**Hand-over note: electric rotary drive for grippers**

The customer runs its own assembly lines and repairs them with its own fitters. It needs a compact electric rotary drive with a stepper motor and encoder, to turn grippers and small workpieces. Counting other buyers, we plan 1,000 a year.

**Work**
- Endless turning both ways: 2.5 Nm up to 60 rpm, and 150 rpm at most.
- Typical load: a 1.3 kg disc, 200 mm across (0.0065 kg m²), a quarter turn in 0.5 s.
- Forces at the tool face: 450 N across the axis, 350 N along it.
- Stops repeat within 0.1° from one side; lost motion at most 0.2°.
- Two 4 mm air hoses, side by side, run straight through the axis from tool to rear.

**Fits to**
- Machine plate: 76 mm bore, four M5 on a 65 mm square.
- Side brackets, left or right: two M5, 40 mm apart, 10 mm behind the mounting face, with 9 mm centring sleeves.
- Tools: four M4 on a 30 mm circle with 7 mm sleeves. The tool face stands 10 mm ahead of the mounting face.
- Cabinet controller: two phases, 24 V, 3 A a phase, RS422 encoder signals. The motor cable has a nine-pin D-sub, the encoder cable an eight-pin M12. Both come from above.
- Some stations home on an M8 × 1 inductive switch, fitted from behind.

**Limits**
- 95 mm wide, 115 mm high and 175 mm long, with the drive's own plugs but without cables; 1.5 kg.
- Dry indoor cells, IP40.
- Fitters must be able to check and take up slack from behind, with drive and tool in place.

**Our side**
We are a turning and milling shop. We have no gear-cutting machine, and one fitter builds each drive alone.

**Design reasoning**

**1. What the loads ask**

The disc needs little torque. At 2.5 Nm it gains 2.5 / 0.0065 = 385 rad/s², so a quarter turn at 60 rpm takes 0.25 s plus 0.02 s for the ramps. The side force matters more: it acts 10 mm ahead of the mounting face and tips the plate.

**2. Keep the axis free: the motor goes behind and above**

A motor in line with the plate is simplest, but it blocks the hoses. I set it parallel, 26 mm higher. Half of a 42 mm motor is 21 mm, so its underside lies 5 mm above the axis, level with the top of a 10 mm bore. The 8 mm pair of hoses runs straight out below it.

A 42 mm hybrid stepper holds 0.5 Nm. The plate's 2.5 Nm needs 2.5 / 9 = 0.28 Nm at a ratio of 9:1, before losses. Driving the plate directly would take a motor five times as strong.

**3. Two belt stages of 3:1**

Worm or spur gears need teeth that we can't cut, and they add play. Toothed belts run on pulleys turned from stock pulley bar. One stage won't fit: with 18 teeth of 2 mm pitch on the motor, the plate would need 162 teeth, a pulley 103 mm across.

| | Motor belt | Output belt |
|---|---|---|
| Teeth | 18 to 54, 2GT | 16 to 48, 3GT |
| Width | 15 mm | 15 mm |
| Pull at 2.5 Nm | 2.5 / 3 / 17.2 mm = 48.5 N | 2.5 / 22.9 mm = 109 N |
| Pull at 4 Nm, standstill | 78 N | 175 N |
| Allowed for good, handbook estimate | 66 N | 240 N |

The motor belt stays within its lasting limit at 2.5 Nm and passes it in a stall. If the motor's full 0.5 Nm reaches it, the pull is 0.5 / 5.73 mm = 87 N.

**4. An idler leads the motor belt round the hollow shaft**

On two pulleys alone, one span of the motor belt would cross the plate's axis. A 32-tooth idler spreads the loop, and the tooth tips then pass about 12 mm from the axis. The hollow shaft has a radius of 7 mm, so it runs free inside the belt.

**5. Slack is taken up from behind**

A sliding motor would tension only the first belt and would lose its centring. I fix the motor on its 22 mm pilot and put the stepped pulley (the 54-tooth wheel joined to the 16-tooth pinion) and the idler on eccentric axles.

- The stepped pulley's axle is 0.8 mm eccentric and changes the output belt's centres by −0.7 to +0.9 mm.
- The idler's axle is 1.5 mm eccentric. It then sets the motor belt and leaves the output belt alone.
- Each axle ends behind the cover in a slotted M6 stud with a flange nut.
- A 15 mm hatch opens on a span of each belt, so tension is to be checked by its note: 920 Hz for 90 N, 460 Hz for 42 N.

The output belt's 90 N is just over half of 175 N, so its slack span stays taut at 4 Nm. The motor belt's 42 N does this at 2.5 Nm; in a stall its shorter side can go slack.

The stepped pulley runs on a needle bearing under the middle of the output belt and a 696 ball bearing. The needles run on the axle itself, so it is case-hardened 16MnCr5. The idler's axle carries only ball bearings and is 42CrMo4. Warmth eases bearing seats in aluminium, so a snap ring and a circlip keep both pulleys in place.

**6. One bearing carries the plate**

Two bearings far apart would share the tipping load, but their seats would lie in two pieces that must line up. I use one four-point ball bearing, 50 × 65 × 7 mm. Its middle lies 12.5 mm behind the tool face, so the side force tips it with 450 × 0.0125 = 5.6 Nm. The output belt pulls 19.5 mm behind it: 180 N adds 3.5 Nm.

A screwed clamp holds the outer ring and also carries the front end of the eccentric axle. At 350 N, each of its six M3 screws takes 58 N. A threaded ring in front clamps the inner ring. It has 30 scallops, and a screw head in one of them locks it. Two screw seats, three and a half scallops apart, halve the locking step to 6°.

**7. The encoder sits on the motor shaft**

An encoder on the plate would see the belts' play, but it would have to surround the hollow shaft. On the motor shaft, 500 lines read fourfold give 500 × 4 × 9 = 18,000 counts a turn, or 0.02° at the plate. It catches lost steps, not belt stretch. A steel pin in the plate's hub is the target for the M8 switch, whose port in the cover is plugged until needed.

**8. Leads stay away from everything that turns**

Nothing electric crosses the turning joint. Both plugs sit on top of the motor's rear housing. Four motor leads run ahead of a moulded guard that shuts them off from shaft and code disc. The encoder's eight leads run from the board to the M12 plug. The D-sub's contacts take 5 A and the motor plug inside 4.5 A, against 3 A needed.

**9. How the pieces are made**

At 1,000 a year, bar stock and machining suit nearly everything.

- **Housing:** 6063 bar, extruded to the outline, sawn, milled and bored. The wheel's pocket leaves 1.2 mm of side wall.
- **Cover, motor caps, lid:** milled 6061; the rear housing starts as extruded bar.
- **Plate, clamping ring, bearing clamp:** turned and milled 6061.
- **Five pulleys:** turned from 6061 pulley bar. Loose or neighbouring discs serve as flanges, since the bar's teeth run right through.
- **Axles and motor shaft:** turned and ground steel.
- **Hatch lid, guide disc, pulley flange:** laser-cut stainless sheet.
- **Lead guard and seal:** moulded, in PBT-GF30 and nitrile rubber.
- **Bought:** stator and rotor, seven bearings, belts, code disc, plugs, fasteners, printed label.

**10. One fitter, no belt threaded blind**

1. Build the motor. Wire the D-sub on the bench, then fit guard, code disc and board, and close the lid.
2. Screw the motor to the cover from inside.
3. Lay the cover on its back. Add idler, motor belt, stepped pulley, then the plate with its belt, all in the open.
4. Fit the main bearing and its clamp in the housing, and lower the housing over the gearing. Two dowels guide it before the plate's bearing seat and the axle's front end enter. One dowel sits in a round hole, the other in a slot, so they don't fight.
5. Drive in three cover screws; the wheel fills the fourth corner. Fit and lock the clamping ring.
6. Tension the output belt, then the motor belt. Close the hatch and stick the warning label on top of the housing.

For a belt change, the tool and clamping ring come off and the cover draws the gearing out backwards. The housing stays on the machine.

**11. Check against the brief**

| Target | Verdict |
|---|---|
| 95 × 115 × 175 mm | Met: 83 × 104 × 158.5 mm with plugs |
| 1.5 kg | 1.35 kg estimated; to be weighed |
| 2.5 Nm to 60 rpm; 150 rpm | To be tested: the motor must give 0.28 Nm plus losses at 540 rpm, and reach 1,350 rpm |
| Quarter turn in 0.5 s | 0.27 s worked out; to be tested |
| 450 N and 350 N | To be tested; the bearing maker must confirm 350 N along the axis together with 9.1 Nm of tipping and 450 − 180 = 270 N across it, and also with 5.6 − 3.5 = 2.1 Nm and 450 + 180 = 630 N |
| Repeat within 0.1° | To be tested; one count is 0.02° |
| Lost motion 0.2° | To be tested: tooth play sums to 0.15°, which leaves little for belt stretch; work that out from the belt maker's stiffness before release |
| Endless turning | Missed with hoses fitted: the drive turns endlessly, but hoses through the bore still twist. Before release, the air lines need a two-channel rotary union in the tool, as the motor leaves only 5 mm above the axis behind the cover. Whether a stay for its fixed half fits the bore beside the hoses must be checked |
| Two 4 mm hoses | Met: 2 × 4 = 8 mm in a 10 mm bore |
| Machine, bracket and tool faces | Met: 76 mm collar, M5 on a 65 mm square; side M5 40 mm apart, 10 mm back, 9 mm seats; M4 on a 30 mm circle, 7 mm seats, face 10 mm ahead |
| M8 switch | Fits; to be tested, since the 4 mm pin is a small target for it |
| Controller and cables | Plugs match; the M12 pin order must be checked against the cable |
| IP40 | To be tested |
| Slack taken up from behind | Taking up: met, with hex key, screwdriver and ring spanner. Checking: not shown yet, as the output belt's 26.5 mm span is short and stiff; its 920 Hz must first be set against a measured pull |

There is no brake, so without current an unbalanced load can turn the plate back and trap a fitter's hand. A brake would have only 175 − 158.5 = 16.5 mm behind the motor, and the brief's controller has no output to release it. So a 56 × 25 mm label on top of the housing calls for a guard round the tool, and for the load to be run to its lowest point or propped before a fitter reaches in. The drive must not ship without a manual that says the same, and the customer has yet to confirm that it will fit the guard. The model still lacks the rotary union with its stay.

Weak spots:
- A long stall wears the motor belt, at 78 to 87 N against 66 N, and a slack side may jump a tooth unseen by the encoder. This stays open: we must ask the customer whether its controller can cut the current at lost steps and then home again.
- The motor's screws lie inside, so changing the motor means opening the gearing.

design.py (build123d, millimetres) builds the pieces and their assembly, and ends with product, the parts list, where each made piece names the folder of its shop programs. Its other words: bodies: what moves as one, the first standing still; joins: how the copies of a body hold; joints: a tree, each at 0 in the pose drawn; couples: gears, screws, belts and cables; cables: drawn only; order: each copy with the way it comes from, and how far; show: about six seconds of the product at work; stands: false if it is held, hung or bolted down; mounted: what a wall, door or bench holds; carries: the load of its use; yearly: how many are made in a year; spec: the ratings, loads, sizes and flows of such a product; turn: leaves its place by turning; drives: what moves each axis; tools: tool points with their payload. Part 1 of 2:

FILE: design.py
"""Electric rotary drive, size 25: a hollow plate, turned through two belt stages (9:1) by a stepper motor with encoder.

Each piece is drawn as seen from behind: z along its axis toward the motor's lid, y up.
"""
from collections import namedtuple
from math import acos, atan2, cos, degrees, dist, pi, radians, sin, tan

from build123d import *


# Shop standards
PITCH = {2.5: 0.45, 3: 0.5, 4: 0.7, 5: 0.8, 6: 1}
CLEARANCE_HOLE = {2.5: 2.9, 3: 3.4, 4: 4.5}
HEAD_SEAT = {3: 6, 4: 8}
DRILL_POINT = tan(radians(20)) / 2
SINK = 1.15
LEAD_IN, LONG_LEAD_IN = 0.3, 0.6
EDGE_BREAK = 0.2  # where a hand or a cable meets an edge; clamping ring and lid are tumbled instead
PRESS = 0.03
SLIDE = 0.03
SNUG = 0.006  # shafts under bearings: k5 where the inner ring is pressed on, g5 where it slides
SEAT_GRIP = 0.012  # bores round a turning outer ring: N7
DOWEL_PRESS = 0.02
PIN_TRAVEL = 1  # a pin that only clocks a piece lies in a slot so much longer than itself
NEEDLE_GRIP = 0.02  # R6, for a drawn cup in light alloy

# Housing
SIDE = 83
CORNER_D = 106
HOUSING_L = 39
COLLAR_D, COLLAR_H, COLLAR_CHAMFER = 76, 4, 0.5
MOUNT_SQUARE = 65
MOUNT_M = 5
MOUNT_DEPTH = 12
SIDE_HOLE_Z, SIDE_HOLE_PITCH = 10, 40
SIDE_SEAT_D, SIDE_SEAT_DEPTH = 9, 2.1  # H7, for centring sleeves 9
SIDE_HOLE_DEPTH = 9.5
MOUTH_D, SHOULDER_T = 60.5, 3
REGISTER_D, MAIN_PROUD = 67, 0.5  # centres the bearing clamp; the bearing stands proud of its floor
CAVITY_D, CAVITY_Z = 78.5, 14
PINION_ROOM_D, WHEEL_ROOM_D, IDLER_ROOM_D, WHEEL_ROOM_DEPTH = 20, 37.2, 25.2, 9.5  # clear at every angle of the eccentrics
COVER_M, COVER_THREAD, COVER_X, COVER_Y = 4, 10.5, 31, 35.5  # in three corners; the wheel fills the fourth
DOWEL_D, DOWEL_L, DOWEL_IN = 4, 14, 6  # they guide the cover before bearing seat and axle enter
DOWEL_X, DOWEL_Y = 35.5, 24
LABEL_W, LABEL_L, LABEL_T, LABEL_FILLET = 56, 25, 0.2, 2  # on the housing's flat top, which side brackets leave free

# Cover
COVER_T = 11.5
MOTOR_RISE = 26
LUG_W, LUG_CORNER_D = 44, 57
MOTOR_ROOM_D, SCREW_ROOM_D = 17, 9
ISLAND_D, PORT_BOSS_D = 18.6, 10.6  # left standing inside the motor belt
SHAFT_HOLE_D, LIP_BORE, LIP_T, LIP_GAP = 14.3, 10.5, 1.5, 0.3
COVER_SEAT_DEPTH = 4.5
UPPER_SEAT_DEPTH, MOTOR_SINK_D = 4, 6.72  # the lower motor screws lie flush under the belt
COVER_DOWEL_DEPTH = 9
PORT_M, PORT_PITCH, PORT_R, PORT_PLUG_L = 8, 1, 12.5, 8  # M8 x 1 for an inductive homing switch
HATCH, HATCH_D = (26, -1.5), 15  # opens on a span of each belt
HATCH_HOLES, HATCH_M, HATCH_THREAD = [(37, -2), (29.5, 10)], 3, 6
HATCH_LID_D, HATCH_EAR_D, HATCH_LID_T = 19, 7, 1

# Main bearing and its clamp
MAIN_BORE, MAIN_OD, MAIN_W = 50, 65, 7
MAIN_INNER_D, MAIN_OUTER_D, BALL_D, BALLS = 55, 60, 3.5, 32
CLAMP_D, CLAMP_T, CLAMP_GAP = 78, 3.2, 0.3
CLAMP_BORE, CLAMP_RECESS = 55.4, 0.5  # the plate passes through the bore
CLAMP_M, CLAMP_SCREWS, CLAMP_R, CLAMP_THREAD = 3, 6, 36, 5.5
CLAMP_DOWEL_D, CLAMP_DOWEL_L, CLAMP_DOWEL_IN = 3, 8, 4.5
CLAMP_ROOM_D, AXLE_HOLE_DEPTH = 52, 5.5

# Plate
PLATE_AHEAD = 10
BORE_D = 10
RECESS_D, RECESS_DEPTH = 15, 3.1
LOAD_M, LOAD_R = 4, 15
LOAD_SEAT_D, LOAD_SEAT_DEPTH = 7, 1.6  # H7, for centring sleeves 7
LOAD_DEPTH = 10
LOCK_R, LOCK_SEAT_D, LOCK_SEAT_DEPTH = 22.6, 6.2, 3
LOCK_ANGLE = 246
LOCK_HEAD_D, LOCK_HEAD_H, LOCK_SLOT_W = 5.5, 1.5, 0.8
LOCK_M, LOCK_L, LOCK_DEPTH = 2.5, 3.75, 7.5  # leaves 0.7 of wall under the root of the ring's thread
LOCK_SHOULDER_D, LOCK_SHOULDER_L = 3.5, 1.2
DIMPLE_D = 2.5
MAIN_SEAT_D = MAIN_BORE - SNUG  # a push fit; the clamping ring holds the inner ring against creep
RING_PITCH, RELIEF_D, RELIEF_W = 0.75, 49, 1.5
ABUT_D, FLANGE_T = 54.6, 2.5
HUB_D, PILOT_D, PILOT_L, HOLLOW_D = 48, 16, 5, 14  # the hub's face is the output belt's front flange
PULLEY_M, PULLEY_R, PULLEY_THREAD = 4, 12, 8
TARGET_D, TARGET_L, TARGET_IN, TARGET_ANGLE = 4, 20, 6, 180

# Clamping ring and seal
RING_BEHIND = 0.5
RING_D, RING_T, RING_FACE_D, RING_BEVEL = 68, 2.5, 61.5, 2
SCALLOPS, SCALLOP_R, SCALLOP_D = 30, 22.8, 6.4
SCALLOP_DEPTH = 2
WRENCH_D, WRENCH_R, WRENCH_ANGLE = 2, 28.2, 96
WRENCH_DEPTH = 1.7
RING_HUB_D, RING_NOSE = 57, 0.5
SEAL_D = 66.5
SEAL_SLEEVE_D, SEAL_WALL, SEAL_DRAFT, SEAL_BACK = 59.5, 0.9, 0.2, 0.6
SEAL_GAP, SEAL_STRETCH, SEAL_SQUEEZE = 0.5, 1.3, 0.4

# Belt stages: 18:54 in the 2GT profile, then 16:48 in 3GT. The pulleys are turned from stock pulley bar, form-cut by its maker to the belts' own teeth
# Motor belt: pulls 49 N at rated torque, on 6.3 teeth, and is allowed 66 N for good; 78 N only in a stall
# Output belt: pulls 109 N at rated torque and 175 N in a stall, on 5.3 teeth, which are allowed 240 N
Belt = namedtuple("Belt", "pitch pitch_line back tooth_h tip_r flank_r root_r length width")
FIRST = Belt(2, 0.254, 0.63, 0.75, 0.555, 1, 0.15, length=208, width=15)
SECOND = Belt(3, 0.381, 1.26, 1.14, 0.85, 1.52, 0.25, length=165, width=15)
MOTOR_TEETH, WHEEL_TEETH, IDLER_TEETH, PINION_TEETH, OUTPUT_TEETH = 18, 54, 32, 16, 48
TOOTH_PLAY = 0.01  # on each flank: 0.15 degrees of backlash at the plate in all
BELT_PLAY = 0.5
FLANGE_PROUD = 0.4  # the flanges that turn with the belts keep them so far off the floors that stand still
OUTPUT_WEB, OUTPUT_RECESS_D = 5.5, 36
PINION_BORE, SPIGOT_D, SPIGOT_L, GUIDE_SEAT_D = 7, 11, 9, 12
GUIDE_D, GUIDE_T, GUIDE_PLAY = 35, 1, 0.15
PULLEY_BORE, PULLEY_FLANGE_D, PULLEY_FLANGE_BORE = 6, 14, 6.8  # the flange's bore clears knurl and fillet
IDLER_BORE = 13

# Tensioners. The eccentric axle moves the output belt's centres by -0.7 to +0.9; the idler, which that belt
# doesn't feel, then changes the motor belt's path by -2.2 to +2.6
JOURNAL_R, JOURNAL_ANGLE, ECCENTRIC, ECCENTRIC_ANGLE = 30.7, -45, 0.8, 53
IDLER_JOURNAL, IDLER_ECCENTRIC, IDLER_ANGLE = (-12, -26), 1.5, -51
AXLE_COLLAR_D, AXLE_COLLAR_T, AXLE_STEP_D, AXLE_STEP_T = 11, 1.5, 7.8, 1.5
STUD_M, STUD_L, STUD_THREAD_Z, STUD_FILLET, STUD_SLOT_W, STUD_SLOT_DEPTH = 6, 11.5, 2, 0.5, 1, 1.2
NUT_AF, NUT_H, NUT_FLANGE_D, NUT_FLANGE_T = 10, 6, 14.2, 1.1  # DIN 6923
FRONT_JOURNAL_D, FRONT_JOURNAL_L = 3, 5
NEEDLE_BORE, NEEDLE_D, NEEDLE_L, NEEDLE_IN = 5, 9, 9, 3  # under the middle of the output belt

# Small bearings: bore, outside, width, inner ring's outside, outer ring's inside
B696 = (6, 15, 5, 8.9, 12.2)
B688 = (8, 16, 5, 10.6, 13.4)
RACEWAY = 0.2

# Retaining rings: they keep wheel and idler on their bearings when warmth eases the seats in the aluminium
SNAP_GROOVE_D, SNAP_GROOVE_W, SNAP_T, SNAP_W, SNAP_GAP = 15.5, 1.1, 1, 1.3, 3  # SB 15, without lugs, which would rub on the inner ring
CLIP_GROOVE_D, CLIP_GROOVE_W, CLIP_T, CLIP_W, CLIP_GAP = 5.7, 0.8, 0.7, 1.3, 0.6  # DIN 471, for a shaft of 6
CLIP_LUG, CLIP_HOLE_D, CLIP_LAND = 2.7, 1.2, 1

# Motor: NEMA 17 flange
MOTOR_SIDE, MOTOR_CORNER_D = 42, 54
TIE_M, TIE_SQUARE = 3, 31
MOTOR_PILOT_D, MOTOR_PILOT_H = 22, 2
CAP_L, STACK_L, REAR_L, LID_T = 10, 32, 54, 2
EAR_L, EAR_D = 1.8, 50
STACK_CHAMFER, STACK_FILLET = 7.5, 2
BAND_W, BAND_T = 24, 0.2  # raised along both sides of the stack
STATOR_BORE, AIR_GAP, BOSS_H = 26, 0.06, 1
POLES, POLE_W, POLE_TEETH, SHOE_W, SHOE_R, YOKE_R = 8, 3.4, 6, 8.9, 14.1, 18
STACK_HOLE_D, SLOT_W, SLOT_DEPTH = 3.1, 0.9, 0.6
LINER_T, CHEEK_T, CHEEK_W, CHEEK_H, COIL_T = 0.3, 0.4, 10.6, 4.5, 3
ROTOR_TEETH, ROTOR_CUP_L, MAGNET_D, MAGNET_T, STACK_GAP = 50, 6, 23, 1.5, 1
TAIL_D, ROTOR_SEAT_D, SHAFT_FLAT, SHAFT_TAIL, FLAT_L = 5, 10, 2, 26.5, 9
SHAFT_FILLET, BEARING_FILLET = 0.4, 0.2
COIL_ROOM_R, COIL_ROOM_DEPTH, COIL_ROOM_FILLET = 19, 5.5, 3
FRONT_SEAT_Z, FRONT_HOLE_D, REAR_HOLE_D = 1.5, 13.5, 6
WAVE_D, WAVE_BORE, WAVE_T, WAVE_FITTED, WAVE_DRAWN = 15.7, 12.8, 0.15, 1, 1.6
SHIELD_T, BAY_W, BAY_FILLET = 8.5, 36, 6.5
RIB_X, RIB_D, LID_M, LID_THREAD, LID_SINK_D = 17.5, 5, 2.5, 6, 5.6
LID_SPIGOT_H, LID_PLAY = 1, 0.1
LEAD_SLOT_L, LEAD_SLOT_W = 15, 4.8
HEADER_W, HEADER_T, HEADER_H, HEADER_PITCH = 9.9, 4.4, 6, 2
MOTOR_PLUG_H, PLUG_IN, SHROUD, BARB_H, BARB_L = 6, 4.5, 0.6, 0.4, 1.5
GUARD_Z, GUARD_T, GUARD_PLAY, GUARD_DRAFT = 20.2, 1, 0.3, 0.5  # shuts the motor's leads off from all that turns
GUARD_BORE, GUARD_SLEEVE_D, GUARD_SLEEVE_BORE, GUARD_END_PLAY = 12.4, 7, 4.9, 0.1
GUARD_GATE_ROOM = 0.8  # its upper edge stands back for the gate's vestige, by less than a lead is thick
LEAD_ANGLE = 41

# Encoder
DISC_Z, DISC_D, DISC_BORE, DISC_T, TRACK_R = 26, 22, 8, 0.5, 9
DISC_HUB_D, DISC_HUB_L, DISC_FLANGE_D, DISC_FLANGE_T = 11, 8.5, 14, 1
DISC_SET_M, DISC_SET_L, DISC_SET_Z = 2.5, 3, 5.5
KEYHOLE_M, KEYHOLE_PLUG_L = 4, 5  # the way to the code disc's set screw
SPACER_M, SPACER_L, SPACER_AF, SPACER_STUD, SPACER_XY = 2.5, 20, 4, 3, 11
BOARD_W, BOARD_T, BOARD_FILLET, BOARD_HOLE_D = 29, 1.6, 3, 2.7
NOTCH_W, NOTCH_DEPTH, NOTCH_FILLET = 10, 2.5, 1  # lets the board slide out under the M12 plug
READER_W, READER_H = 4, 1
SOCKET = (0, -9)
SOCKET_W, SOCKET_T, SOCKET_H, SOCKET_PITCH, ENCODER_PLUG_H = 13.25, 4.25, 4.05, 1.25, 5.7  # JST GH

# Plugs: DE-9 to IEC 60807-3, M12 A-coded to IEC 61076-2-101
DSUB_Z, M12_Z = 14.5, 42
DSUB_FLANGE_L, DSUB_FLANGE_W, DSUB_FLANGE_T = 30.8, 12.5, 1
DSUB_SHELL_L, DSUB_SHELL_W, DSUB_SHELL_H, DSUB_WALL = 16.9, 8.35, 5.8, 0.4
DSUB_PITCH, DSUB_ROWS, DSUB_PIN_D = 2.77, 2.84, 1
POST_PITCH, POST_AF, POST_H = 25, 4.75, 5
POST_NICK_Z, POST_NICK_W = 2, 0.8
POST_M, POST_STUD = 3, 4.5
DSUB_BACK_L, DSUB_BACK_W, DSUB_BACK_H, DSUB_CUP = 19.2, 10.6, 4.2, 7
WINDOW_L, WINDOW_W, WINDOW_FILLET = 19.8, 11.2, 2.5
M12_D, M12_PITCH, M12_THREAD_L, M12_H = 12, 1, 10, 15.5
M12_AF, M12_CORNER_D, M12_HEX_H, M12_TURN = 16, 17.6, 3, 24
M12_INSERT_D, M12_INSERT_BORE, M12_PIN_D, M12_PIN_R, M12_PIN_BELOW, M12_KEY_ANGLE = 10.8, 8.4, 0.8, 2.75, 2.3, 135
M12_STUD, M12_CUP, M12_FLOOR, ORING_CORD = 4.5, 8, 5.5, 1
M12_POLES = (8, 7, 5, 6, 2, 4, 3, 1)  # the pole of the board's socket for each of the M12 plug's pins 1 to 8
LANE_PITCH, LANE_BELOW = 0.9, 4  # the encoder's leads cross in lanes of their own, which end so far under the solder cups


def pitch_d(belt, teeth):
    return teeth * belt.pitch / pi


def tip_d(belt, teeth):
    return pitch_d(belt, teeth) - 2 * belt.pitch_line


def polar(radius, angle):
    return radius * cos(radians(angle)), radius * sin(radians(angle))


def beside(place, radius, angle):
    return tuple(a + b for a, b in zip(place, polar(radius, angle)))


def square(size):
    return [(sx * size / 2, sy * size / 2) for sx, sy in ((1, 1), (-1, 1), (-1, -1), (1, -1))]


# Places across the axis
AXIS_Z = SIDE / 2
MOTOR = (0, MOTOR_RISE)
JOURNAL = polar(JOURNAL_R, JOURNAL_ANGLE)
STEP = beside(JOURNAL, ECCENTRIC, ECCENTRIC_ANGLE)
IDLER = beside(IDLER_JOURNAL, IDLER_ECCENTRIC, IDLER_ANGLE)
STUDS = [JOURNAL, IDLER_JOURNAL]
FIRST_PULLEYS = [(STEP, WHEEL_TEETH), (MOTOR, MOTOR_TEETH), (IDLER, IDLER_TEETH)]
SECOND_PULLEYS = [((0, 0), OUTPUT_TEETH), (STEP, PINION_TEETH)]
ROTOR_TURN = -90
SPARE_LOCK_ANGLE = LOCK_ANGLE - 3.5 * 360 / SCALLOPS
MOUNT_HOLES = square(MOUNT_SQUARE)
COVER_HOLES = [(sx * COVER_X, sy * COVER_Y) for sx, sy in square(2)[:3]]
TIE_HOLES = square(TIE_SQUARE)
UPPER_MOTOR_HOLES = [(x, y + MOTOR_RISE) for x, y in TIE_HOLES[:2]]
LOWER_MOTOR_HOLES = [(x, y + MOTOR_RISE) for x, y in TIE_HOLES[2:]]
DOWELS = [(DOWEL_X, DOWEL_Y), (-DOWEL_X, -DOWEL_Y)]
LOCATING_DOWEL, CLOCKING_DOWEL = DOWELS
CLAMP_HOLES = [polar(CLAMP_R, JOURNAL_ANGLE + (k + 0.5) * 360 / CLAMP_SCREWS) for k in range(CLAMP_SCREWS)]
CLAMP_DOWEL = polar(CLAMP_R, JOURNAL_ANGLE + 2 * 360 / CLAMP_SCREWS)
LOAD_HOLES = [polar(LOAD_R, k * 90) for k in range(4)]
LOCK_HOLES = [polar(LOCK_R, LOCK_ANGLE), polar(LOCK_R, SPARE_LOCK_ANGLE)]
WRENCH_HOLES = [polar(WRENCH_R, WRENCH_ANGLE), polar(-WRENCH_R, WRENCH_ANGLE)]
PULLEY_HOLES = [polar(PULLEY_R, 45 + k * 90) for k in range(4)]
TARGET = polar(PULLEY_R, TARGET_ANGLE)
PORT = (0, -PORT_R)
RIBS = [(RIB_X, 0), (-RIB_X, 0)]
SPACERS = [(SPACER_XY, -SPACER_XY), (-SPACER_XY, SPACER_XY)]
HEADER_Y = -(BAY_W - LEAD_SLOT_W) / 2
DSUB_PINS = [((k - 2) * DSUB_PITCH, DSUB_ROWS / 2) for k in range(5)] + [((k - 1.5) * DSUB_PITCH, -DSUB_ROWS / 2) for k in range(4)]
M12_PINS = [polar(M12_PIN_R, M12_KEY_ANGLE + (k - 0.5) * 360 / 7) for k in range(7)] + [(0, 0)]  # pins 1 to 8; the key lies between 1 and 2

# Stations along the axis, from the mounting face
PLATE_AT = -PLATE_AHEAD
RING_AT = PLATE_AT + RING_BEHIND
MAIN_AT = SHOULDER_T - COLLAR_H
CLAMP_AT = MAIN_AT + MAIN_W
OUTPUT_AT = CAVITY_Z
PINION_AT = OUTPUT_AT + BELT_PLAY
OUTPUT_W = PINION_W = SECOND.width + BELT_PLAY
GUIDE_AT = PINION_AT + PINION_W
WHEEL_AT = GUIDE_AT + GUIDE_T
WHEEL_W = FIRST.width + BELT_PLAY
MOTOR_PULLEY_W = WHEEL_W + BELT_PLAY
FLOOR_AT = WHEEL_AT + MOTOR_PULLEY_W + FLANGE_PROUD
AXLE_STEP_AT = FLOOR_AT - AXLE_COLLAR_T - AXLE_STEP_T
WHEEL_BEARING_AT = AXLE_STEP_AT - B696[2]
IDLER_BEARING_AT = WHEEL_AT + CLIP_LAND + CLIP_GROOVE_W
MOTOR_AT = HOUSING_L + COVER_T
FRONT_BEARING_AT = MOTOR_AT + FRONT_SEAT_Z
STACK_AT = MOTOR_AT + CAP_L
REAR_AT = STACK_AT + STACK_L
LID_AT = REAR_AT + REAR_L
BOARD_AT = REAR_AT + SHIELD_T + SPACER_L
DISC_HUB_AT = REAR_AT + DISC_Z - DISC_HUB_L

# Lengths that follow from the stations
PLATE_SEAT_Z = MAIN_AT - PLATE_AT
PLATE_FLANGE_Z = PLATE_SEAT_Z + MAIN_W
PLATE_HUB_Z = OUTPUT_AT - PLATE_AT
PLATE_L = MOTOR_AT - LIP_T - LIP_GAP - PLATE_AT
RING_L = MAIN_AT - RING_AT
SEAL_W = -COLLAR_H - RING_AT - RING_T
CLAMP_NOSE_L = CAVITY_Z + CLAMP_GAP - CLAMP_AT
CLAMP_L = CLAMP_NOSE_L + CLAMP_T
CLAMP_FLOOR_Z = OUTPUT_AT - FLANGE_PROUD - CLAMP_AT
BELT_ROOM_DEPTH = FLOOR_AT - HOUSING_L
WHEEL_SEAT_Z = WHEEL_BEARING_AT - WHEEL_AT
SNAP_GROOVE_Z = AXLE_STEP_AT - WHEEL_AT
IDLER_SEAT_Z = IDLER_BEARING_AT + B696[2] - WHEEL_AT
FRONT_SEAT_DEPTH = CAP_L + BOSS_H - FRONT_SEAT_Z
KEYHOLE_Z = DISC_HUB_AT + DISC_SET_Z - REAR_AT
PULLEY_SHOULDER = MOTOR_PULLEY_W + GUIDE_T
FRONT_SHOULDER = FRONT_BEARING_AT + B688[2] - WHEEL_AT
REAR_SHOULDER = REAR_AT - WHEEL_AT
TAIL_SHOULDER = REAR_SHOULDER + B688[2]
SHAFT_L = REAR_SHOULDER + SHAFT_TAIL
SHAFT_STEPS = [  # diameter, from, to: the pulley's seat, the tail, the bearings' seats, the rotor's seat
    (PULLEY_BORE + DOWEL_PRESS, 0, PULLEY_SHOULDER),
    (TAIL_D - SLIDE, TAIL_SHOULDER, SHAFT_L),
    (B688[0] + SNUG, PULLEY_SHOULDER, TAIL_SHOULDER),
    (ROTOR_SEAT_D + PRESS, FRONT_SHOULDER, REAR_SHOULDER),
]
# Along the two axles, from the floor of the cover's room
AXLE_STEP_Z = AXLE_STEP_AT - FLOOR_AT
AXLE_SEAT_Z = WHEEL_BEARING_AT - FLOOR_AT
AXLE_END_Z = PINION_AT - FLOOR_AT
RACE_END_Z = AXLE_END_Z + NEEDLE_IN + NEEDLE_L + 1
IDLER_END_Z = WHEEL_AT - FLOOR_AT
CLIP_GROOVE_Z = IDLER_END_Z + CLIP_LAND


# Sketches and cutters that several pieces share
def half_section(*corners):
    """The section of a turned piece, from corners (diameter, z) or (diameter, z, chamfer)."""
    with BuildSketch(Plane.XZ) as half:
        Polygon(*[(c[0] / 2, c[1]) for c in corners], align=None)
        for d, z, size in (c for c in corners if len(c) == 3):
            chamfer(half.vertices().sort_by_distance((d / 2, z, 0))[0], size)
    return half.sketch


def cutter(way, *corners):
    """The room of a hole that goes along z (way = 1) or against it (-1), from its wall's corners (diameter, depth)."""
    with BuildPart() as room:
        revolve(half_section((0, 0), *[(d, way * depth) for d, depth in corners]), Axis.Z)
    return room.part


def drilled(d, depth, way, lead_in=0):
    mouth = [(d + 2 * lead_in, 0), (d, lead_in)] if lead_in else [(d, 0)]
    return cutter(way, *mouth, (d, depth), (0, depth + DRILL_POINT * d))


def seat(d, depth, way, lead_in=0):
    mouth = [(d + 2 * lead_in, 0), (d, lead_in)] if lead_in else [(d, 0)]
    return cutter(way, *mouth, (d, depth), (0, depth))


def tapped(m, depth, way, sink=SINK):
    """A blind thread, drilled three pitches deeper."""
    core, bottom = m - PITCH[m], depth + 3 * PITCH[m]
    mouth = [(m * sink, 0), (m, m * (sink - 1) / 2)] if sink > 1 else [(m, 0)]
    return cutter(way, *mouth, (m, depth), (core, depth), (core, bottom), (0, bottom + DRILL_POINT * core))


def on(z, places):
    return [(x, y, z) for x, y in places]


def cornered_square(side, corner_d):
    with BuildSketch() as outline:
        Rectangle(side, side)
        Circle(corner_d / 2, mode=Mode.INTERSECT)
    return outline.sketch


def cover_outline():
    with BuildSketch() as outline:
        add(cornered_square(SIDE, CORNER_D))
        with Locations(MOTOR):
            add(cornered_square(LUG_W, LUG_CORNER_D))
    return outline.sketch


def span_angles(circles):
    """A loop runs anticlockwise round circles (centre, diameter): the way outward from the span that leaves each."""
    return [degrees(atan2(b[1] - a[1], b[0] - a[0]) - acos((d - e) / 2 / dist(a, b))) for (a, d), (b, e) in zip(circles, circles[1:] + circles[:1])]


def loop(*circles):
    """The area within a band round circles (centre, diameter), given anticlockwise."""
    angles = span_angles(circles)
    with BuildSketch() as area:
        with BuildLine():
            for k, (centre, d) in enumerate(circles):
                (after, e), wrap = circles[(k + 1) % len(circles)], (angles[k] - angles[k - 1]) % 360
                ThreePointArc(*[beside(centre, d / 2, angles[k] - wrap * part) for part in (1, 0.5, 0)])
                Line(beside(centre, d / 2, angles[k]), beside(after, e / 2, angles[k]))
        make_face()
    return area.sketch


def belt_room():
    return loop((JOURNAL, WHEEL_ROOM_D), (MOTOR, MOTOR_ROOM_D), (LOWER_MOTOR_HOLES[0], SCREW_ROOM_D), (IDLER_JOURNAL, IDLER_ROOM_D))


def island():
    return loop(((0, 0), ISLAND_D), (PORT, PORT_BOSS_D))


def wheel_room():
    return loop((JOURNAL, WHEEL_ROOM_D), (IDLER_JOURNAL, IDLER_ROOM_D))


def clamp_room():
    return loop(((0, 0), CLAMP_ROOM_D), (JOURNAL, PINION_ROOM_D))


def tooth(belt, play=0):
    """A GT tooth with its root on the y axis, pointing to -x: a round tip, two flanks and two root fillets. With play, its groove."""
    tip, flank, root, drop = belt.tip_r + play, belt.flank_r + play, belt.root_r, belt.tooth_h - belt.tip_r
    lean = degrees(acos(drop / (flank - tip)))
    flank_centre, top = (0, -polar(flank - tip, lean)[1]), degrees(acos(root / (flank + root)))
    root_centre = beside(flank_centre, flank + root, 180 - top)
    with BuildSketch() as shape:
        with BuildLine():
            nose = CenterArc((-drop, 0), tip, 180 - lean, 2 * lean)
            side = CenterArc(flank_centre, flank, 180 - top, top - lean)
            foot = CenterArc(root_centre, root, 0, -top)
            back = Polyline(foot @ 0, (belt.pitch_line, root_centre[1]), (belt.pitch_line, 0))
            mirror([side, foot, back], Plane.XZ)
        make_face()
    return shape.sketch


def belt_teeth(belt, pulleys):
    """Each tooth's root and its way outward, and for each pulley the angle of a groove that a tooth lies in."""
    angles, teeth, turns, ahead = span_angles([(centre, pitch_d(belt, count)) for centre, count in pulleys]), [], [], 0
    for k, (centre, count) in enumerate(pulleys):
        (after, next_count), radius, wrap = pulleys[(k + 1) % len(pulleys)], tip_d(belt, count) / 2, (angles[k] - angles[k - 1]) % 360
        arc, start = wrap / 360 * count * belt.pitch, beside(centre, radius, angles[k])
        span = dist(start, beside(after, tip_d(belt, next_count) / 2, angles[k]))
        turns.append(angles[k - 1] + wrap * ahead / arc)
        while ahead < arc + span and len(teeth) < belt.length // belt.pitch:
            angle = angles[k - 1] + wrap * min(ahead / arc, 1)
            teeth.append((beside(centre, radius, angle) if ahead < arc else beside(start, ahead - arc, angle + 90), angle))
            ahead += belt.pitch
        ahead -= arc + span
    return teeth, turns


WHEEL_TURN, MOTOR_PULLEY_TURN, IDLER_TURN = belt_teeth(FIRST, FIRST_PULLEYS)[1]
OUTPUT_TURN, PINION_TURN = belt_teeth(SECOND, SECOND_PULLEYS)[1]


def grooves(belt, teeth, first=0):
    """The grooves of a pulley; the first lies at that angle."""
    groove = tooth(belt, TOOTH_PLAY)
    with BuildSketch() as gaps:
        with PolarLocations(tip_d(belt, teeth) / 2, teeth, start_angle=first):
            add(groove)
    return gaps.sketch


def ears():
    with BuildSketch() as corners:
        add(cornered_square(MOTOR_SIDE, MOTOR_CORNER_D))
        Circle(EAR_D / 2, mode=Mode.SUBTRACT)
    return corners.sketch


def pin_slot(place, d):
    """The slot for a pin that clocks a piece: close on its flanks, and long toward the plate's axis."""
    with BuildSketch() as slot:
        with Locations(place):
            SlotOverall(d + PIN_TRAVEL, d + SLIDE, rotation=degrees(atan2(place[1], place[0])))
    return slot.sketch


def coil_room():
    with BuildSketch() as room:
        RegularPolygon(COIL_ROOM_R, POLES, major_radius=False, rotation=180 / POLES)
        fillet(room.vertices(), COIL_ROOM_FILLET)
        Circle((STATOR_BORE - SLIDE) / 2, mode=Mode.SUBTRACT)
    return room.sketch


def encoder_bay():
    with BuildSketch() as bay:
        Rectangle(BAY_W, BAY_W)
        with Locations(*RIBS):
            Circle(RIB_D / 2, mode=Mode.SUBTRACT)
        fillet([v for v in bay.vertices() if abs(v.Y) > 1], BAY_FILLET)
    return bay.sketch


def d_shape(length, width, radius):
    """A D-sub's outline, the long side toward +y; the length is taken across its rounded corners."""
    half, lean = length / 2 + radius * (1 / tan(radians(40)) - 1), width * tan(radians(10))
    with BuildSketch() as outline:
        Polygon((half, width / 2), (-half, width / 2), (lean - half, -width / 2), (half - lean, -width / 2), align=None)
        fillet(outline.vertices(), radius)
    return outline.sketch


# Gearbox
def make_housing():
    with BuildPart() as housing:
        extrude(cornered_square(SIDE, CORNER_D), HOUSING_L)
        chamfer(housing.edges().group_by(Axis.Z)[0], LEAD_IN)
        revolve(half_section((0, -COLLAR_H), (COLLAR_D, -COLLAR_H, COLLAR_CHAMFER), (COLLAR_D, 0), (0, 0)), Axis.Z)
        step = CLAMP_AT - MAIN_PROUD
        revolve(half_section((0, -COLLAR_H), (MOUTH_D, -COLLAR_H), (MOUTH_D, MAIN_AT), (MAIN_OD, MAIN_AT), (MAIN_OD, step, LEAD_IN), (REGISTER_D, step),
                             (REGISTER_D, CAVITY_Z, LEAD_IN), (CAVITY_D, CAVITY_Z), (CAVITY_D, HOUSING_L), (0, HOUSING_L)), Axis.Z, mode=Mode.SUBTRACT)
        with Locations((*JOURNAL, HOUSING_L)):
            add(seat(PINION_ROOM_D, HOUSING_L - CAVITY_Z, -1), mode=Mode.SUBTRACT)
        extrude(Plane.XY.offset(CAVITY_Z) * clamp_room(), -FLANGE_PROUD, mode=Mode.SUBTRACT)
        extrude(Plane.XY.offset(HOUSING_L) * wheel_room(), -WHEEL_ROOM_DEPTH, mode=Mode.SUBTRACT)
        with Locations(*MOUNT_HOLES):
            add(tapped(MOUNT_M, MOUNT_DEPTH, 1), mode=Mode.SUBTRACT)
        with Locations(*on(HOUSING_L, COVER_HOLES)):
            add(tapped(COVER_M, COVER_THREAD, -1), mode=Mode.SUBTRACT)
        with Locations(*on(HOUSING_L, DOWELS)):
            add(drilled(DOWEL_D - DOWEL_PRESS, DOWEL_IN + 1, -1, LEAD_IN), mode=Mode.SUBTRACT)
        with Locations(*on(CAVITY_Z, CLAMP_HOLES)):
            add(tapped(CLAMP_M, CLAMP_THREAD, -1, sink=1), mode=Mode.SUBTRACT)
        with Locations((*CLAMP_DOWEL, CAVITY_Z)):
            add(drilled(CLAMP_DOWEL_D - DOWEL_PRESS, CLAMP_DOWEL_IN + 1, -1), mode=Mode.SUBTRACT)
        for way in (1, -1):
            with Locations(*[Plane((way * SIDE / 2, y, SIDE_HOLE_Z), z_dir=(way, 0, 0)) for y in (SIDE_HOLE_PITCH / 2, -SIDE_HOLE_PITCH / 2)]):
                add(seat(SIDE_SEAT_D, SIDE_SEAT_DEPTH, -1), mode=Mode.SUBTRACT)
                with Locations((0, 0, -SIDE_SEAT_DEPTH)):
                    add(tapped(MOUNT_M, SIDE_HOLE_DEPTH - SIDE_SEAT_DEPTH, -1), mode=Mode.SUBTRACT)
    return housing.part


def make_cover():
    """It carries the motor and the whole gearing, which is built on it in the open. One dowel locates it, the other clocks it in a slot."""
    with BuildPart() as cover:
        extrude(cover_outline(), COVER_T)
        chamfer(cover.edges().group_by(Axis.Z)[0], LEAD_IN)
        chamfer(cover.edges().group_by(Axis.Z)[-1], EDGE_BREAK)
        extrude(pin_slot(CLOCKING_DOWEL, DOWEL_D), COVER_DOWEL_DEPTH, mode=Mode.SUBTRACT)
        chamfer(cover.edges(Select.LAST).group_by(Axis.Z)[0], LONG_LEAD_IN)
        extrude(belt_room() - island(), BELT_ROOM_DEPTH, mode=Mode.SUBTRACT)
        with Locations((0, 0)):
            add(seat(SHAFT_HOLE_D, COVER_T - LIP_T, 1, LONG_LEAD_IN), mode=Mode.SUBTRACT)
        with Locations((0, 0, COVER_T)):
            add(seat(LIP_BORE, LIP_T, -1, EDGE_BREAK), mode=Mode.SUBTRACT)
        with Locations((*MOTOR, COVER_T)):
            add(seat(MOTOR_PILOT_D, COVER_T, -1, LEAD_IN), mode=Mode.SUBTRACT)
        with Locations(*UPPER_MOTOR_HOLES):
            add(seat(HEAD_SEAT[TIE_M], UPPER_SEAT_DEPTH, 1), mode=Mode.SUBTRACT)
            Hole(CLEARANCE_HOLE[TIE_M] / 2)
        with Locations(*on(BELT_ROOM_DEPTH, LOWER_MOTOR_HOLES)):
            add(seat(CLEARANCE_HOLE[TIE_M], COVER_T, 1, (MOTOR_SINK_D - CLEARANCE_HOLE[TIE_M]) / 2), mode=Mode.SUBTRACT)
        with Locations(*on(COVER_T, COVER_HOLES)):
            CounterBoreHole(CLEARANCE_HOLE[COVER_M] / 2, HEAD_SEAT[COVER_M] / 2, COVER_SEAT_DEPTH)
        with Locations(LOCATING_DOWEL):
            add(drilled(DOWEL_D, COVER_DOWEL_DEPTH, 1, LONG_LEAD_IN), mode=Mode.SUBTRACT)
        with Locations(*on(BELT_ROOM_DEPTH, STUDS)):
            add(seat(STUD_M, COVER_T, 1, LONG_LEAD_IN), mode=Mode.SUBTRACT)
        with Locations(PORT):
            Hole(PORT_M / 2)
        with Locations(HATCH):
            Hole(HATCH_D / 2)
        with Locations(*on(COVER_T, HATCH_HOLES)):
            add(tapped(HATCH_M, HATCH_THREAD, -1), mode=Mode.SUBTRACT)
    return cover.part


def make_hatch_lid():
    outline = loop((HATCH, HATCH_LID_D), *[(place, HATCH_EAR_D) for place in HATCH_HOLES])
    with BuildPart() as lid:
        extrude(outline, HATCH_LID_T)
        with Locations(*HATCH_HOLES):
            Hole(CLEARANCE_HOLE[HATCH_M] / 2)
    return lid.part


def make_plate():
    with BuildPart() as plate:
        revolve(half_section(
            (RECESS_D, 0, LEAD_IN), (MAIN_BORE, 0, LEAD_IN), (MAIN_BORE, PLATE_SEAT_Z - RELIEF_W), (RELIEF_D, PLATE_SEAT_Z - RELIEF_W),
            (RELIEF_D, PLATE_SEAT_Z), (MAIN_SEAT_D, PLATE_SEAT_Z, LEAD_IN), (MAIN_SEAT_D, PLATE_FLANGE_Z), (ABUT_D, PLATE_FLANGE_Z),
            (ABUT_D, PLATE_FLANGE_Z + FLANGE_T, LEAD_IN), (HUB_D, PLATE_FLANGE_Z + FLANGE_T), (HUB_D, PLATE_HUB_Z, LEAD_IN),
            (PILOT_D - SLIDE, PLATE_HUB_Z), (PILOT_D - SLIDE, PLATE_HUB_Z + PILOT_L, LEAD_IN), (HOLLOW_D, PLATE_HUB_Z + PILOT_L),
            (HOLLOW_D, PLATE_L, LEAD_IN), (BORE_D, PLATE_L, LEAD_IN), (BORE_D, RECESS_DEPTH, EDGE_BREAK), (RECESS_D, RECESS_DEPTH)), Axis.Z)
        for places, d, depth, m, thread in ((LOAD_HOLES, LOAD_SEAT_D, LOAD_SEAT_DEPTH, LOAD_M, LOAD_DEPTH),
                                            (LOCK_HOLES, LOCK_SEAT_D, LOCK_SEAT_DEPTH, LOCK_M, LOCK_DEPTH)):
            with Locations(*places):
                add(seat(d, depth, 1, EDGE_BREAK), mode=Mode.SUBTRACT)
            with Locations(*on(depth, places)):
                add(tapped(m, thread - depth, 1), mode=Mode.SUBTRACT)
        with Locations((LOCK_R, 0)):
            add(cutter(1, (DIMPLE_D, 0), (0, DIMPLE_D / 2)), mode=Mode.SUBTRACT)
        with Locations(*on(PLATE_HUB_Z, PULLEY_HOLES)):
            add(tapped(PULLEY_M, PULLEY_THREAD, -1), mode=Mode.SUBTRACT)
        with Locations((*TARGET, PLATE_HUB_Z)):
            add(drilled(TARGET_D - DOWEL_PRESS, TARGET_IN + 1, -1, LEAD_IN), mode=Mode.SUBTRACT)
    return plate.part


def make_clamping_ring():
    with BuildPart() as ring:
        revolve(half_section(
            (MAIN_BORE, 0), (RING_FACE_D, 0), (RING_D, RING_BEVEL), (RING_D, RING_T), (RING_HUB_D, RING_T),
            (RING_HUB_D, RING_L - RING_NOSE, LEAD_IN), (ABUT_D, RING_L - RING_NOSE), (ABUT_D, RING_L), (MAIN_BORE, RING_L, LEAD_IN)), Axis.Z)
        with BuildSketch():
            with PolarLocations(SCALLOP_R, SCALLOPS, start_angle=LOCK_ANGLE):
                Circle(SCALLOP_D / 2)
        extrude(amount=SCALLOP_DEPTH, mode=Mode.SUBTRACT)
        with Locations(*WRENCH_HOLES):
            add(drilled(WRENCH_D, WRENCH_DEPTH, 1), mode=Mode.SUBTRACT)
    return ring.part


def make_seal():
    """A sleeve, a web that springs, and a skirt whose lip runs greased on the collar."""
    bore, skirt, lip, sleeve = RING_HUB_D - SEAL_STRETCH, SEAL_D - 2 * SEAL_WALL, SEAL_W + SEAL_SQUEEZE, SEAL_W - SEAL_GAP
    with BuildPart() as seal:
        revolve(half_section(
            (bore, 0), (SEAL_SLEEVE_D, 0), (SEAL_D, SEAL_BACK), (SEAL_D, lip), (skirt, lip), (skirt - SEAL_DRAFT, SEAL_WALL + 2 * SEAL_BACK / 3),
            (SEAL_SLEEVE_D + SEAL_DRAFT, SEAL_WALL), (SEAL_SLEEVE_D, sleeve), (bore, sleeve)), Axis.Z)
    return seal.part


def make_bearing_clamp():
    """It holds the main bearing's outer ring and the front end of the eccentric axle. Its nose centres it, and a dowel clocks it in a radial slot."""
    with BuildPart() as clamp:
        revolve(half_section(
            (MOUTH_D, 0), (REGISTER_D - SLIDE, 0, LEAD_IN), (REGISTER_D - SLIDE, CLAMP_NOSE_L), (CLAMP_D, CLAMP_NOSE_L, LEAD_IN),
            (CLAMP_D, CLAMP_L, LEAD_IN), (CLAMP_BORE, CLAMP_L, LONG_LEAD_IN), (CLAMP_BORE, CLAMP_RECESS), (MOUTH_D, CLAMP_RECESS)), Axis.Z)
        with Locations(*CLAMP_HOLES):
            Hole(CLEARANCE_HOLE[CLAMP_M] / 2)
        extrude(pin_slot(CLAMP_DOWEL, CLAMP_DOWEL_D), CLAMP_L, mode=Mode.SUBTRACT)
        extrude(Plane.XY.offset(CLAMP_FLOOR_Z) * clamp_room(), CLAMP_L, mode=Mode.SUBTRACT)
        with Locations((*JOURNAL, CLAMP_FLOOR_Z)):
            add(drilled(FRONT_JOURNAL_D, AXLE_HOLE_DEPTH, -1, LONG_LEAD_IN), mode=Mode.SUBTRACT)
    return clamp.part


def make_output_pulley():
    """The plate's pilot centres it, and the homing pin clocks it in a radial slot."""
    tip = tip_d(SECOND, OUTPUT_TEETH)
    with BuildPart() as pulley:
        revolve(half_section((PILOT_D, 0, LEAD_IN), (tip, 0), (tip, OUTPUT_W, LONG_LEAD_IN), (OUTPUT_RECESS_D, OUTPUT_W),
                             (OUTPUT_RECESS_D, OUTPUT_WEB), (PILOT_D, OUTPUT_WEB)), Axis.Z)
        extrude(grooves(SECOND, OUTPUT_TEETH, OUTPUT_TURN), OUTPUT_W, mode=Mode.SUBTRACT)
        with Locations(*PULLEY_HOLES):
            Hole(CLEARANCE_HOLE[PULLEY_M] / 2)
        extrude(pin_slot(TARGET, TARGET_D), OUTPUT_WEB, mode=Mode.SUBTRACT)
        chamfer(pulley.edges(Select.LAST).group_by(Axis.Z)[0], LEAD_IN)
    return pulley.part


def make_pinion():
    """Its spigot is knurled and carries the wheel's torque."""
    tip, od, seat_end, length = tip_d(SECOND, PINION_TEETH), NEEDLE_D - NEEDLE_GRIP, PINION_W + GUIDE_T - GUIDE_PLAY, PINION_W + SPIGOT_L
    with BuildPart() as pinion:
        revolve(half_section((od, 0, LEAD_IN), (tip, 0, LONG_LEAD_IN), (tip, PINION_W), (GUIDE_SEAT_D, PINION_W), (GUIDE_SEAT_D, seat_end),
                             (SPIGOT_D + PRESS, seat_end), (SPIGOT_D + PRESS, length, LEAD_IN), (PINION_BORE, length),
                             (PINION_BORE, NEEDLE_IN + NEEDLE_L), (od, NEEDLE_IN + NEEDLE_L)), Axis.Z)
        extrude(grooves(SECOND, PINION_TEETH), PINION_W, mode=Mode.SUBTRACT)
    return pinion.part


def make_guide_disc():
    """The rear flange of the output belt and the front flange of the motor belt."""
    return make_ring(GUIDE_SEAT_D + GUIDE_PLAY, GUIDE_D, GUIDE_T)


def make_wheel():
    tip, od = tip_d(FIRST, WHEEL_TEETH), B696[1] - SEAT_GRIP
    with BuildPart() as wheel:
        revolve(half_section((SPIGOT_D, 0, LEAD_IN), (tip, 0), (tip, WHEEL_W, LONG_LEAD_IN), (od, WHEEL_W, LEAD_IN), (od, WHEEL_SEAT_Z),
                             (B696[4], WHEEL_SEAT_Z), (B696[4], WHEEL_SEAT_Z - LEAD_IN), (SPIGOT_D, WHEEL_SEAT_Z - LEAD_IN)), Axis.Z)
        with Locations((0, 0, SNAP_GROOVE_Z)):
            add(seat(SNAP_GROOVE_D, SNAP_GROOVE_W, 1), mode=Mode.SUBTRACT)
        extrude(grooves(FIRST, WHEEL_TEETH), WHEEL_W, mode=Mode.SUBTRACT)
    return wheel.part


def make_idler():
    tip, od = tip_d(FIRST, IDLER_TEETH), B696[1] - SEAT_GRIP
    with BuildPart() as idler:
        revolve(half_section((od, 0, LEAD_IN), (tip, 0, LEAD_IN), (tip, WHEEL_W), (od, WHEEL_W, LEAD_IN),
                             (od, WHEEL_SEAT_Z), (IDLER_BORE, WHEEL_SEAT_Z), (IDLER_BORE, IDLER_SEAT_Z), (od, IDLER_SEAT_Z)), Axis.Z)
        extrude(grooves(FIRST, IDLER_TEETH), WHEEL_W, mode=Mode.SUBTRACT)
    return idler.part


def off_centre(eccentric, *corners):
    """A length of an axle that is turned about an axis so far along x, from its wall's corners."""
    with BuildPart() as length:
        revolve(half_section((0, corners[0][1]), *corners, (0, corners[-1][1])), Axis.Z)
    return Pos(X=eccentric) * length.part


def axle_root(eccentric):
    """What both axles share: a collar and a stud, and, off centre, the seat that a bearing is pressed on.
    The slot in the stud turns the axle, and a nut clamps the collar to the cover."""
    seat_d, stud_d = B696[0] + SNUG, STUD_M - SLIDE
    with BuildPart() as root:
        revolve(half_section((0, -AXLE_COLLAR_T), (AXLE_COLLAR_D, -AXLE_COLLAR_T), (AXLE_COLLAR_D, 0), (stud_d, 0),
                             (stud_d, STUD_L, LONG_LEAD_IN), (0, STUD_L)), Axis.Z)
        fillet(root.edges().filter_by_position(Axis.Z, -0.01, 0.01).filter_by(GeomType.CIRCLE).sort_by(SortBy.RADIUS)[0], STUD_FILLET)
        with Locations((0, 0, STUD_L)):
            Box(2 * STUD_M, STUD_SLOT_W, 2 * STUD_SLOT_DEPTH, mode=Mode.SUBTRACT)
        add(off_centre(eccentric, (seat_d, AXLE_SEAT_Z), (seat_d, AXLE_STEP_Z), (AXLE_STEP_D, AXLE_STEP_Z), (AXLE_STEP_D, -AXLE_COLLAR_T)))
    return root.part


def make_eccentric_axle():
    """It carries the stepped pulley and tensions the output belt. Its front part is the needles' hardened race."""
    body_d, race_d, journal_d, end = B696[0] - SNUG, NEEDLE_BORE - SNUG, FRONT_JOURNAL_D - SLIDE, AXLE_END_Z - FRONT_JOURNAL_L
    with BuildPart() as axle:
        add(axle_root(ECCENTRIC))
        add(off_centre(ECCENTRIC, (race_d, AXLE_END_Z, BEARING_FILLET), (race_d, RACE_END_Z), (body_d, RACE_END_Z + 1), (body_d, AXLE_SEAT_Z)))
        revolve(half_section((0, end), (journal_d, end, LONG_LEAD_IN), (journal_d, AXLE_END_Z), (0, AXLE_END_Z)), Axis.Z)
    return axle.part


def make_idler_axle():
    """It tensions the motor belt. The idler's front bearing floats on it, behind a circlip."""
    with BuildPart() as axle:
        add(axle_root(IDLER_ECCENTRIC))
        add(off_centre(IDLER_ECCENTRIC, (B696[0] - SNUG, IDLER_END_Z, LEAD_IN), (B696[0] - SNUG, AXLE_SEAT_Z)))
        with Locations((IDLER_ECCENTRIC, 0, CLIP_GROOVE_Z)):
            add(make_ring(CLIP_GROOVE_D, AXLE_STEP_D, CLIP_GROOVE_W), mode=Mode.SUBTRACT)
    return axle.part


def make_motor_pulley():
    tip = tip_d(FIRST, MOTOR_TEETH)
    with BuildPart() as pulley:
        revolve(half_section((PULLEY_BORE, 0), (tip, 0, LEAD_IN), (tip, MOTOR_PULLEY_W), (PULLEY_BORE, MOTOR_PULLEY_W, LEAD_IN)), Axis.Z)
        extrude(grooves(FIRST, MOTOR_TEETH), MOTOR_PULLEY_W, mode=Mode.SUBTRACT)
    return pulley.part


def make_pulley_flange():
    """The motor belt's rear flange, clamped between the pulley and the shaft's shoulder."""
    return make_ring(PULLEY_FLANGE_BORE, PULLEY_FLANGE_D, GUIDE_T)


# Motor
def make_front_cap():
    """Its bearing sits close behind the flange, near the belt's pull."""
    with BuildPart() as cap:
        extrude(cornered_square(MOTOR_SIDE, MOTOR_CORNER_D), CAP_L)
        extrude(Plane.XY.offset(CAP_L) * ears(), EAR_L)
        extrude(Plane.XY.offset(CAP_L) * coil_room(), -COIL_ROOM_DEPTH, mode=Mode.SUBTRACT)
        revolve(half_section((0, -MOTOR_PILOT_H), (MOTOR_PILOT_D - SLIDE, -MOTOR_PILOT_H, LEAD_IN), (MOTOR_PILOT_D - SLIDE, 0), (0, 0)), Axis.Z)
        revolve(half_section((0, CAP_L), (STATOR_BORE - SLIDE, CAP_L), (STATOR_BORE - SLIDE, CAP_L + BOSS_H, LEAD_IN), (0, CAP_L + BOSS_H)), Axis.Z)
        with Locations((0, 0, CAP_L + BOSS_H)):
            add(seat(B688[1], FRONT_SEAT_DEPTH, -1, LEAD_IN), mode=Mode.SUBTRACT)
            Hole(FRONT_HOLE_D / 2)
        with Locations(*TIE_HOLES):
            Hole(TIE_M / 2)
    return cap.part

def make_rear_housing():
    od, width = B688[1:3]
    with BuildPart() as rear:
        extrude(cornered_square(MOTOR_SIDE, MOTOR_CORNER_D), REAR_L)
        extrude(ears(), -EAR_L)
        extrude(coil_room(), COIL_ROOM_DEPTH, mode=Mode.SUBTRACT)
        revolve(half_section((0, -BOSS_H), (STATOR_BORE - SLIDE, -BOSS_H, LEAD_IN), (STATOR_BORE - SLIDE, 0), (0, 0)), Axis.Z)
        with Locations((0, 0, -BOSS_H)):
            add(seat(od, BOSS_H + width + WAVE_FITTED, 1, LEAD_IN), mode=Mode.SUBTRACT)
            Hole(REAR_HOLE_D / 2)
        extrude(Plane.XY.offset(SHIELD_T) * encoder_bay(), REAR_L, mode=Mode.SUBTRACT)
        with Locations(*on(REAR_L, TIE_HOLES)):
            CounterBoreHole(CLEARANCE_HOLE[TIE_M] / 2, HEAD_SEAT[TIE_M] / 2, REAR_L - SHIELD_T)
        with Locations(*on(REAR_L, RIBS)):
            add(tapped(LID_M, LID_THREAD, -1), mode=Mode.SUBTRACT)
        with BuildSketch(Plane.XY.offset(COIL_ROOM_DEPTH)):
            with Locations((0, HEADER_Y)):
                SlotOverall(LEAD_SLOT_L, LEAD_SLOT_W)
            with Locations(*SPACERS):
                Circle(SPACER_M / 2)
        extrude(amount=SHIELD_T - COIL_ROOM_DEPTH, mode=Mode.SUBTRACT)
        with BuildSketch(Plane.XZ.offset(-MOTOR_SIDE / 2)):
            with Locations((0, DSUB_Z)):
                RectangleRounded(WINDOW_L, WINDOW_W, WINDOW_FILLET)
                with GridLocations(POST_PITCH, 0, 2, 1):
                    Circle(POST_M / 2)
            with Locations((0, M12_Z)):
                Circle(M12_D / 2)
        extrude(amount=(MOTOR_SIDE - BAY_W) / 2 + BAY_FILLET / 2, mode=Mode.SUBTRACT)
        with Locations(Plane((MOTOR_SIDE / 2, 0, KEYHOLE_Z), z_dir=(1, 0, 0))):
            add(seat(KEYHOLE_M, MOTOR_SIDE / 2, -1), mode=Mode.SUBTRACT)
    return rear.part


def make_lead_guard():
    """A wall across the bay, a tube round the shaft and its hub, and two sleeves on the spacers. Floor and board shut it in."""
    outline, tube_l, slope = encoder_bay(), GUARD_Z - SHIELD_T, 2 * tan(radians(GUARD_DRAFT))
    tube_d, top = GUARD_BORE + 2 * GUARD_T, SPACER_L - tube_l - GUARD_END_PLAY
    with BuildPart() as guard:
        with BuildSketch():
            add(outline)
            offset(amount=-GUARD_PLAY)
            with Locations((0, BAY_W / 2)):
                Rectangle(BAY_W, 2 * GUARD_GATE_ROOM, mode=Mode.SUBTRACT)
        extrude(amount=GUARD_T)
        revolve(half_section((0, 0), (tube_d, 0), (tube_d - slope * tube_l, -tube_l), (0, -tube_l)), Axis.Z)
        with Locations((0, 0, GUARD_T)):
            add(cutter(-1, (GUARD_BORE, 0), (GUARD_BORE - slope * (tube_l + GUARD_T), tube_l + GUARD_T), (0, tube_l + GUARD_T)), mode=Mode.SUBTRACT)
        with Locations(*SPACERS):
            add(cutter(1, (GUARD_SLEEVE_D, 0), (GUARD_SLEEVE_D - slope * top, top), (0, top)))
            add(seat(GUARD_SLEEVE_BORE, top, 1, LEAD_IN), mode=Mode.SUBTRACT)
    return guard.part


def lid_spigot():
    with BuildSketch() as spigot:
        RectangleRounded(2 * (RIB_X - LID_PLAY) - RIB_D, BAY_W - 2 * LID_PLAY, BAY_FILLET)
    return spigot.sketch


def make_lid():
    with BuildPart() as lid:
        extrude(cornered_square(MOTOR_SIDE, MOTOR_CORNER_D), LID_T)
        extrude(lid_spigot(), -LID_SPIGOT_H)
        chamfer(lid.edges().group_by(Axis.Z)[0], LEAD_IN)
        with Locations(*on(LID_T, RIBS)):
            CounterSinkHole(CLEARANCE_HOLE[LID_M] / 2, LID_SINK_D / 2, counter_sink_angle=90)
    return lid.part


def make_motor_shaft():
    """The pulley's seat is knurled. The belt's 95 N bend the shaft by 40 MPa at the pulley's shoulder and by 30 at the bearing."""
    with BuildPart() as shaft:
        for d, start, end in SHAFT_STEPS:
            with Locations((0, 0, start)):
                Cylinder(d / 2, end - start, align=(Align.CENTER, Align.CENTER, Align.MIN))
        for z, radius in ((PULLEY_SHOULDER, SHAFT_FILLET), (FRONT_SHOULDER, BEARING_FILLET), (REAR_SHOULDER, BEARING_FILLET), (TAIL_SHOULDER, SHAFT_FILLET)):
            root, rim = shaft.edges().filter_by_position(Axis.Z, z - 0.01, z + 0.01).filter_by(GeomType.CIRCLE).sort_by(SortBy.RADIUS)
            fillet(root, radius)
            chamfer(shaft.edges().filter_by(GeomType.CIRCLE).sort_by_distance(rim @ 0)[0], BEARING_FILLET)
        ends = shaft.edges().group_by(Axis.Z)
        chamfer(ends[0] + ends[-1], LEAD_IN)
        with Locations((0, SHAFT_FLAT, SHAFT_L)):
            Box(TAIL_D, TAIL_D, 2 * FLAT_L, align=(Align.CENTER, Align.MIN, Align.CENTER), mode=Mode.SUBTRACT)
    return shaft.part


def make_disc_hub():
    flange, length = DISC_HUB_L - DISC_FLANGE_T, DISC_HUB_L + DISC_T
    with BuildPart() as hub:
        revolve(half_section((TAIL_D, 0, LEAD_IN), (DISC_HUB_D, 0, LEAD_IN), (DISC_HUB_D, flange), (DISC_FLANGE_D, flange), (DISC_FLANGE_D, DISC_HUB_L),
                             (DISC_BORE - SLIDE, DISC_HUB_L), (DISC_BORE - SLIDE, length), (TAIL_D, length)), Axis.Z)
        with Locations(Plane((0, 0, DISC_SET_Z), z_dir=(0, 1, 0))):
            add(seat(DISC_SET_M, DISC_HUB_D, 1), mode=Mode.SUBTRACT)
    return hub.part


def make_encoder_board():
    with BuildPart() as board:
        with BuildSketch():
            RectangleRounded(BOARD_W, BOARD_W, BOARD_FILLET)
            with Locations((0, BOARD_W / 2)):
                RectangleRounded(NOTCH_W, 2 * NOTCH_DEPTH, NOTCH_FILLET, mode=Mode.SUBTRACT)
            with Locations(*SPACERS):
                Circle(BOARD_HOLE_D / 2, mode=Mode.SUBTRACT)
        extrude(amount=BOARD_T)
    return board.part


# Bought: stator and rotor of a frameless hybrid stepper
def make_stator():
    with BuildPart() as stator:
        with BuildSketch() as sheet:
            Rectangle(MOTOR_SIDE - 2 * BAND_T, MOTOR_SIDE)
            chamfer(sheet.vertices(), STACK_CHAMFER)
            fillet(sheet.vertices(), STACK_FILLET)
            Rectangle(MOTOR_SIDE, BAND_W)
            RegularPolygon(YOKE_R, POLES, major_radius=False, rotation=180 / POLES, mode=Mode.SUBTRACT)
            with PolarLocations(SHOE_R, POLES):
                Rectangle(YOKE_R - SHOE_R + 1, POLE_W, align=(Align.MIN, Align.CENTER))
                Rectangle(2.5, SHOE_W, align=(Align.MAX, Align.CENTER))
            Circle(STATOR_BORE / 2, mode=Mode.SUBTRACT)
            for pole in range(POLES):
                span = (POLE_TEETH - 2) * 360 / ROTOR_TEETH
                with PolarLocations(STATOR_BORE / 2, POLE_TEETH - 1, pole * 360 / POLES - span / 2, span, endpoint=True):
                    Rectangle(2 * SLOT_DEPTH, SLOT_W, mode=Mode.SUBTRACT)
            with Locations(*TIE_HOLES):
                Circle(STACK_HOLE_D / 2, mode=Mode.SUBTRACT)
        extrude(amount=STACK_L)
    return stator.part


def make_insulator():
    """Lines half the stack's length; z = 0 is the stack's end face."""
    half = STACK_L / 2 - LINER_T
    with BuildPart() as insulator:
        with BuildSketch():
            RegularPolygon(YOKE_R + CHEEK_T, POLES, major_radius=False, rotation=180 / POLES)
            RegularPolygon(YOKE_R - CHEEK_T, POLES, major_radius=False, rotation=180 / POLES, mode=Mode.SUBTRACT)
        extrude(amount=1)
        with BuildSketch(Plane.XY.offset(-half)):
            with PolarLocations(SHOE_R, POLES):
                Rectangle(YOKE_R - SHOE_R, POLE_W + 2 * LINER_T, align=(Align.MIN, Align.CENTER))
        extrude(amount=half + LINER_T)
        with BuildSketch(Plane.XY.offset(-half)):
            for radius in (SHOE_R, YOKE_R - CHEEK_T):
                with PolarLocations(radius, POLES):
                    Rectangle(CHEEK_T, CHEEK_W, align=(Align.MIN, Align.CENTER))
        extrude(amount=half + CHEEK_H)
        with BuildSketch():
            with PolarLocations(SHOE_R, POLES):
                Rectangle(YOKE_R - SHOE_R, POLE_W, align=(Align.MIN, Align.CENTER))
        extrude(amount=-half, mode=Mode.SUBTRACT)
    return insulator.part


def make_coil():
    width, length = POLE_W + 2 * LINER_T, STACK_L + 2 * LINER_T
    with BuildPart() as coil:
        with BuildSketch(Plane.YZ.offset(SHOE_R + CHEEK_T)):
            RectangleRounded(width + 2 * COIL_T, length + 2 * COIL_T, COIL_T)
            Rectangle(width, length, mode=Mode.SUBTRACT)
        extrude(amount=YOKE_R - SHOE_R - 2 * CHEEK_T)
    return coil.part


def make_rotor_cup():
    radius = STATOR_BORE / 2 - AIR_GAP
    with BuildPart() as cup:
        with BuildSketch():
            Circle(radius)
            Circle(ROTOR_SEAT_D / 2, mode=Mode.SUBTRACT)
            with PolarLocations(radius, ROTOR_TEETH):
                Rectangle(2 * SLOT_DEPTH, SLOT_W, mode=Mode.SUBTRACT)
        extrude(amount=ROTOR_CUP_L)
    return cup.part


def make_ring(bore, d, thickness):
    with BuildPart() as ring:
        with BuildSketch():
            Circle(d / 2)
            Circle(bore / 2, mode=Mode.SUBTRACT)
        extrude(amount=thickness)
    return ring.part
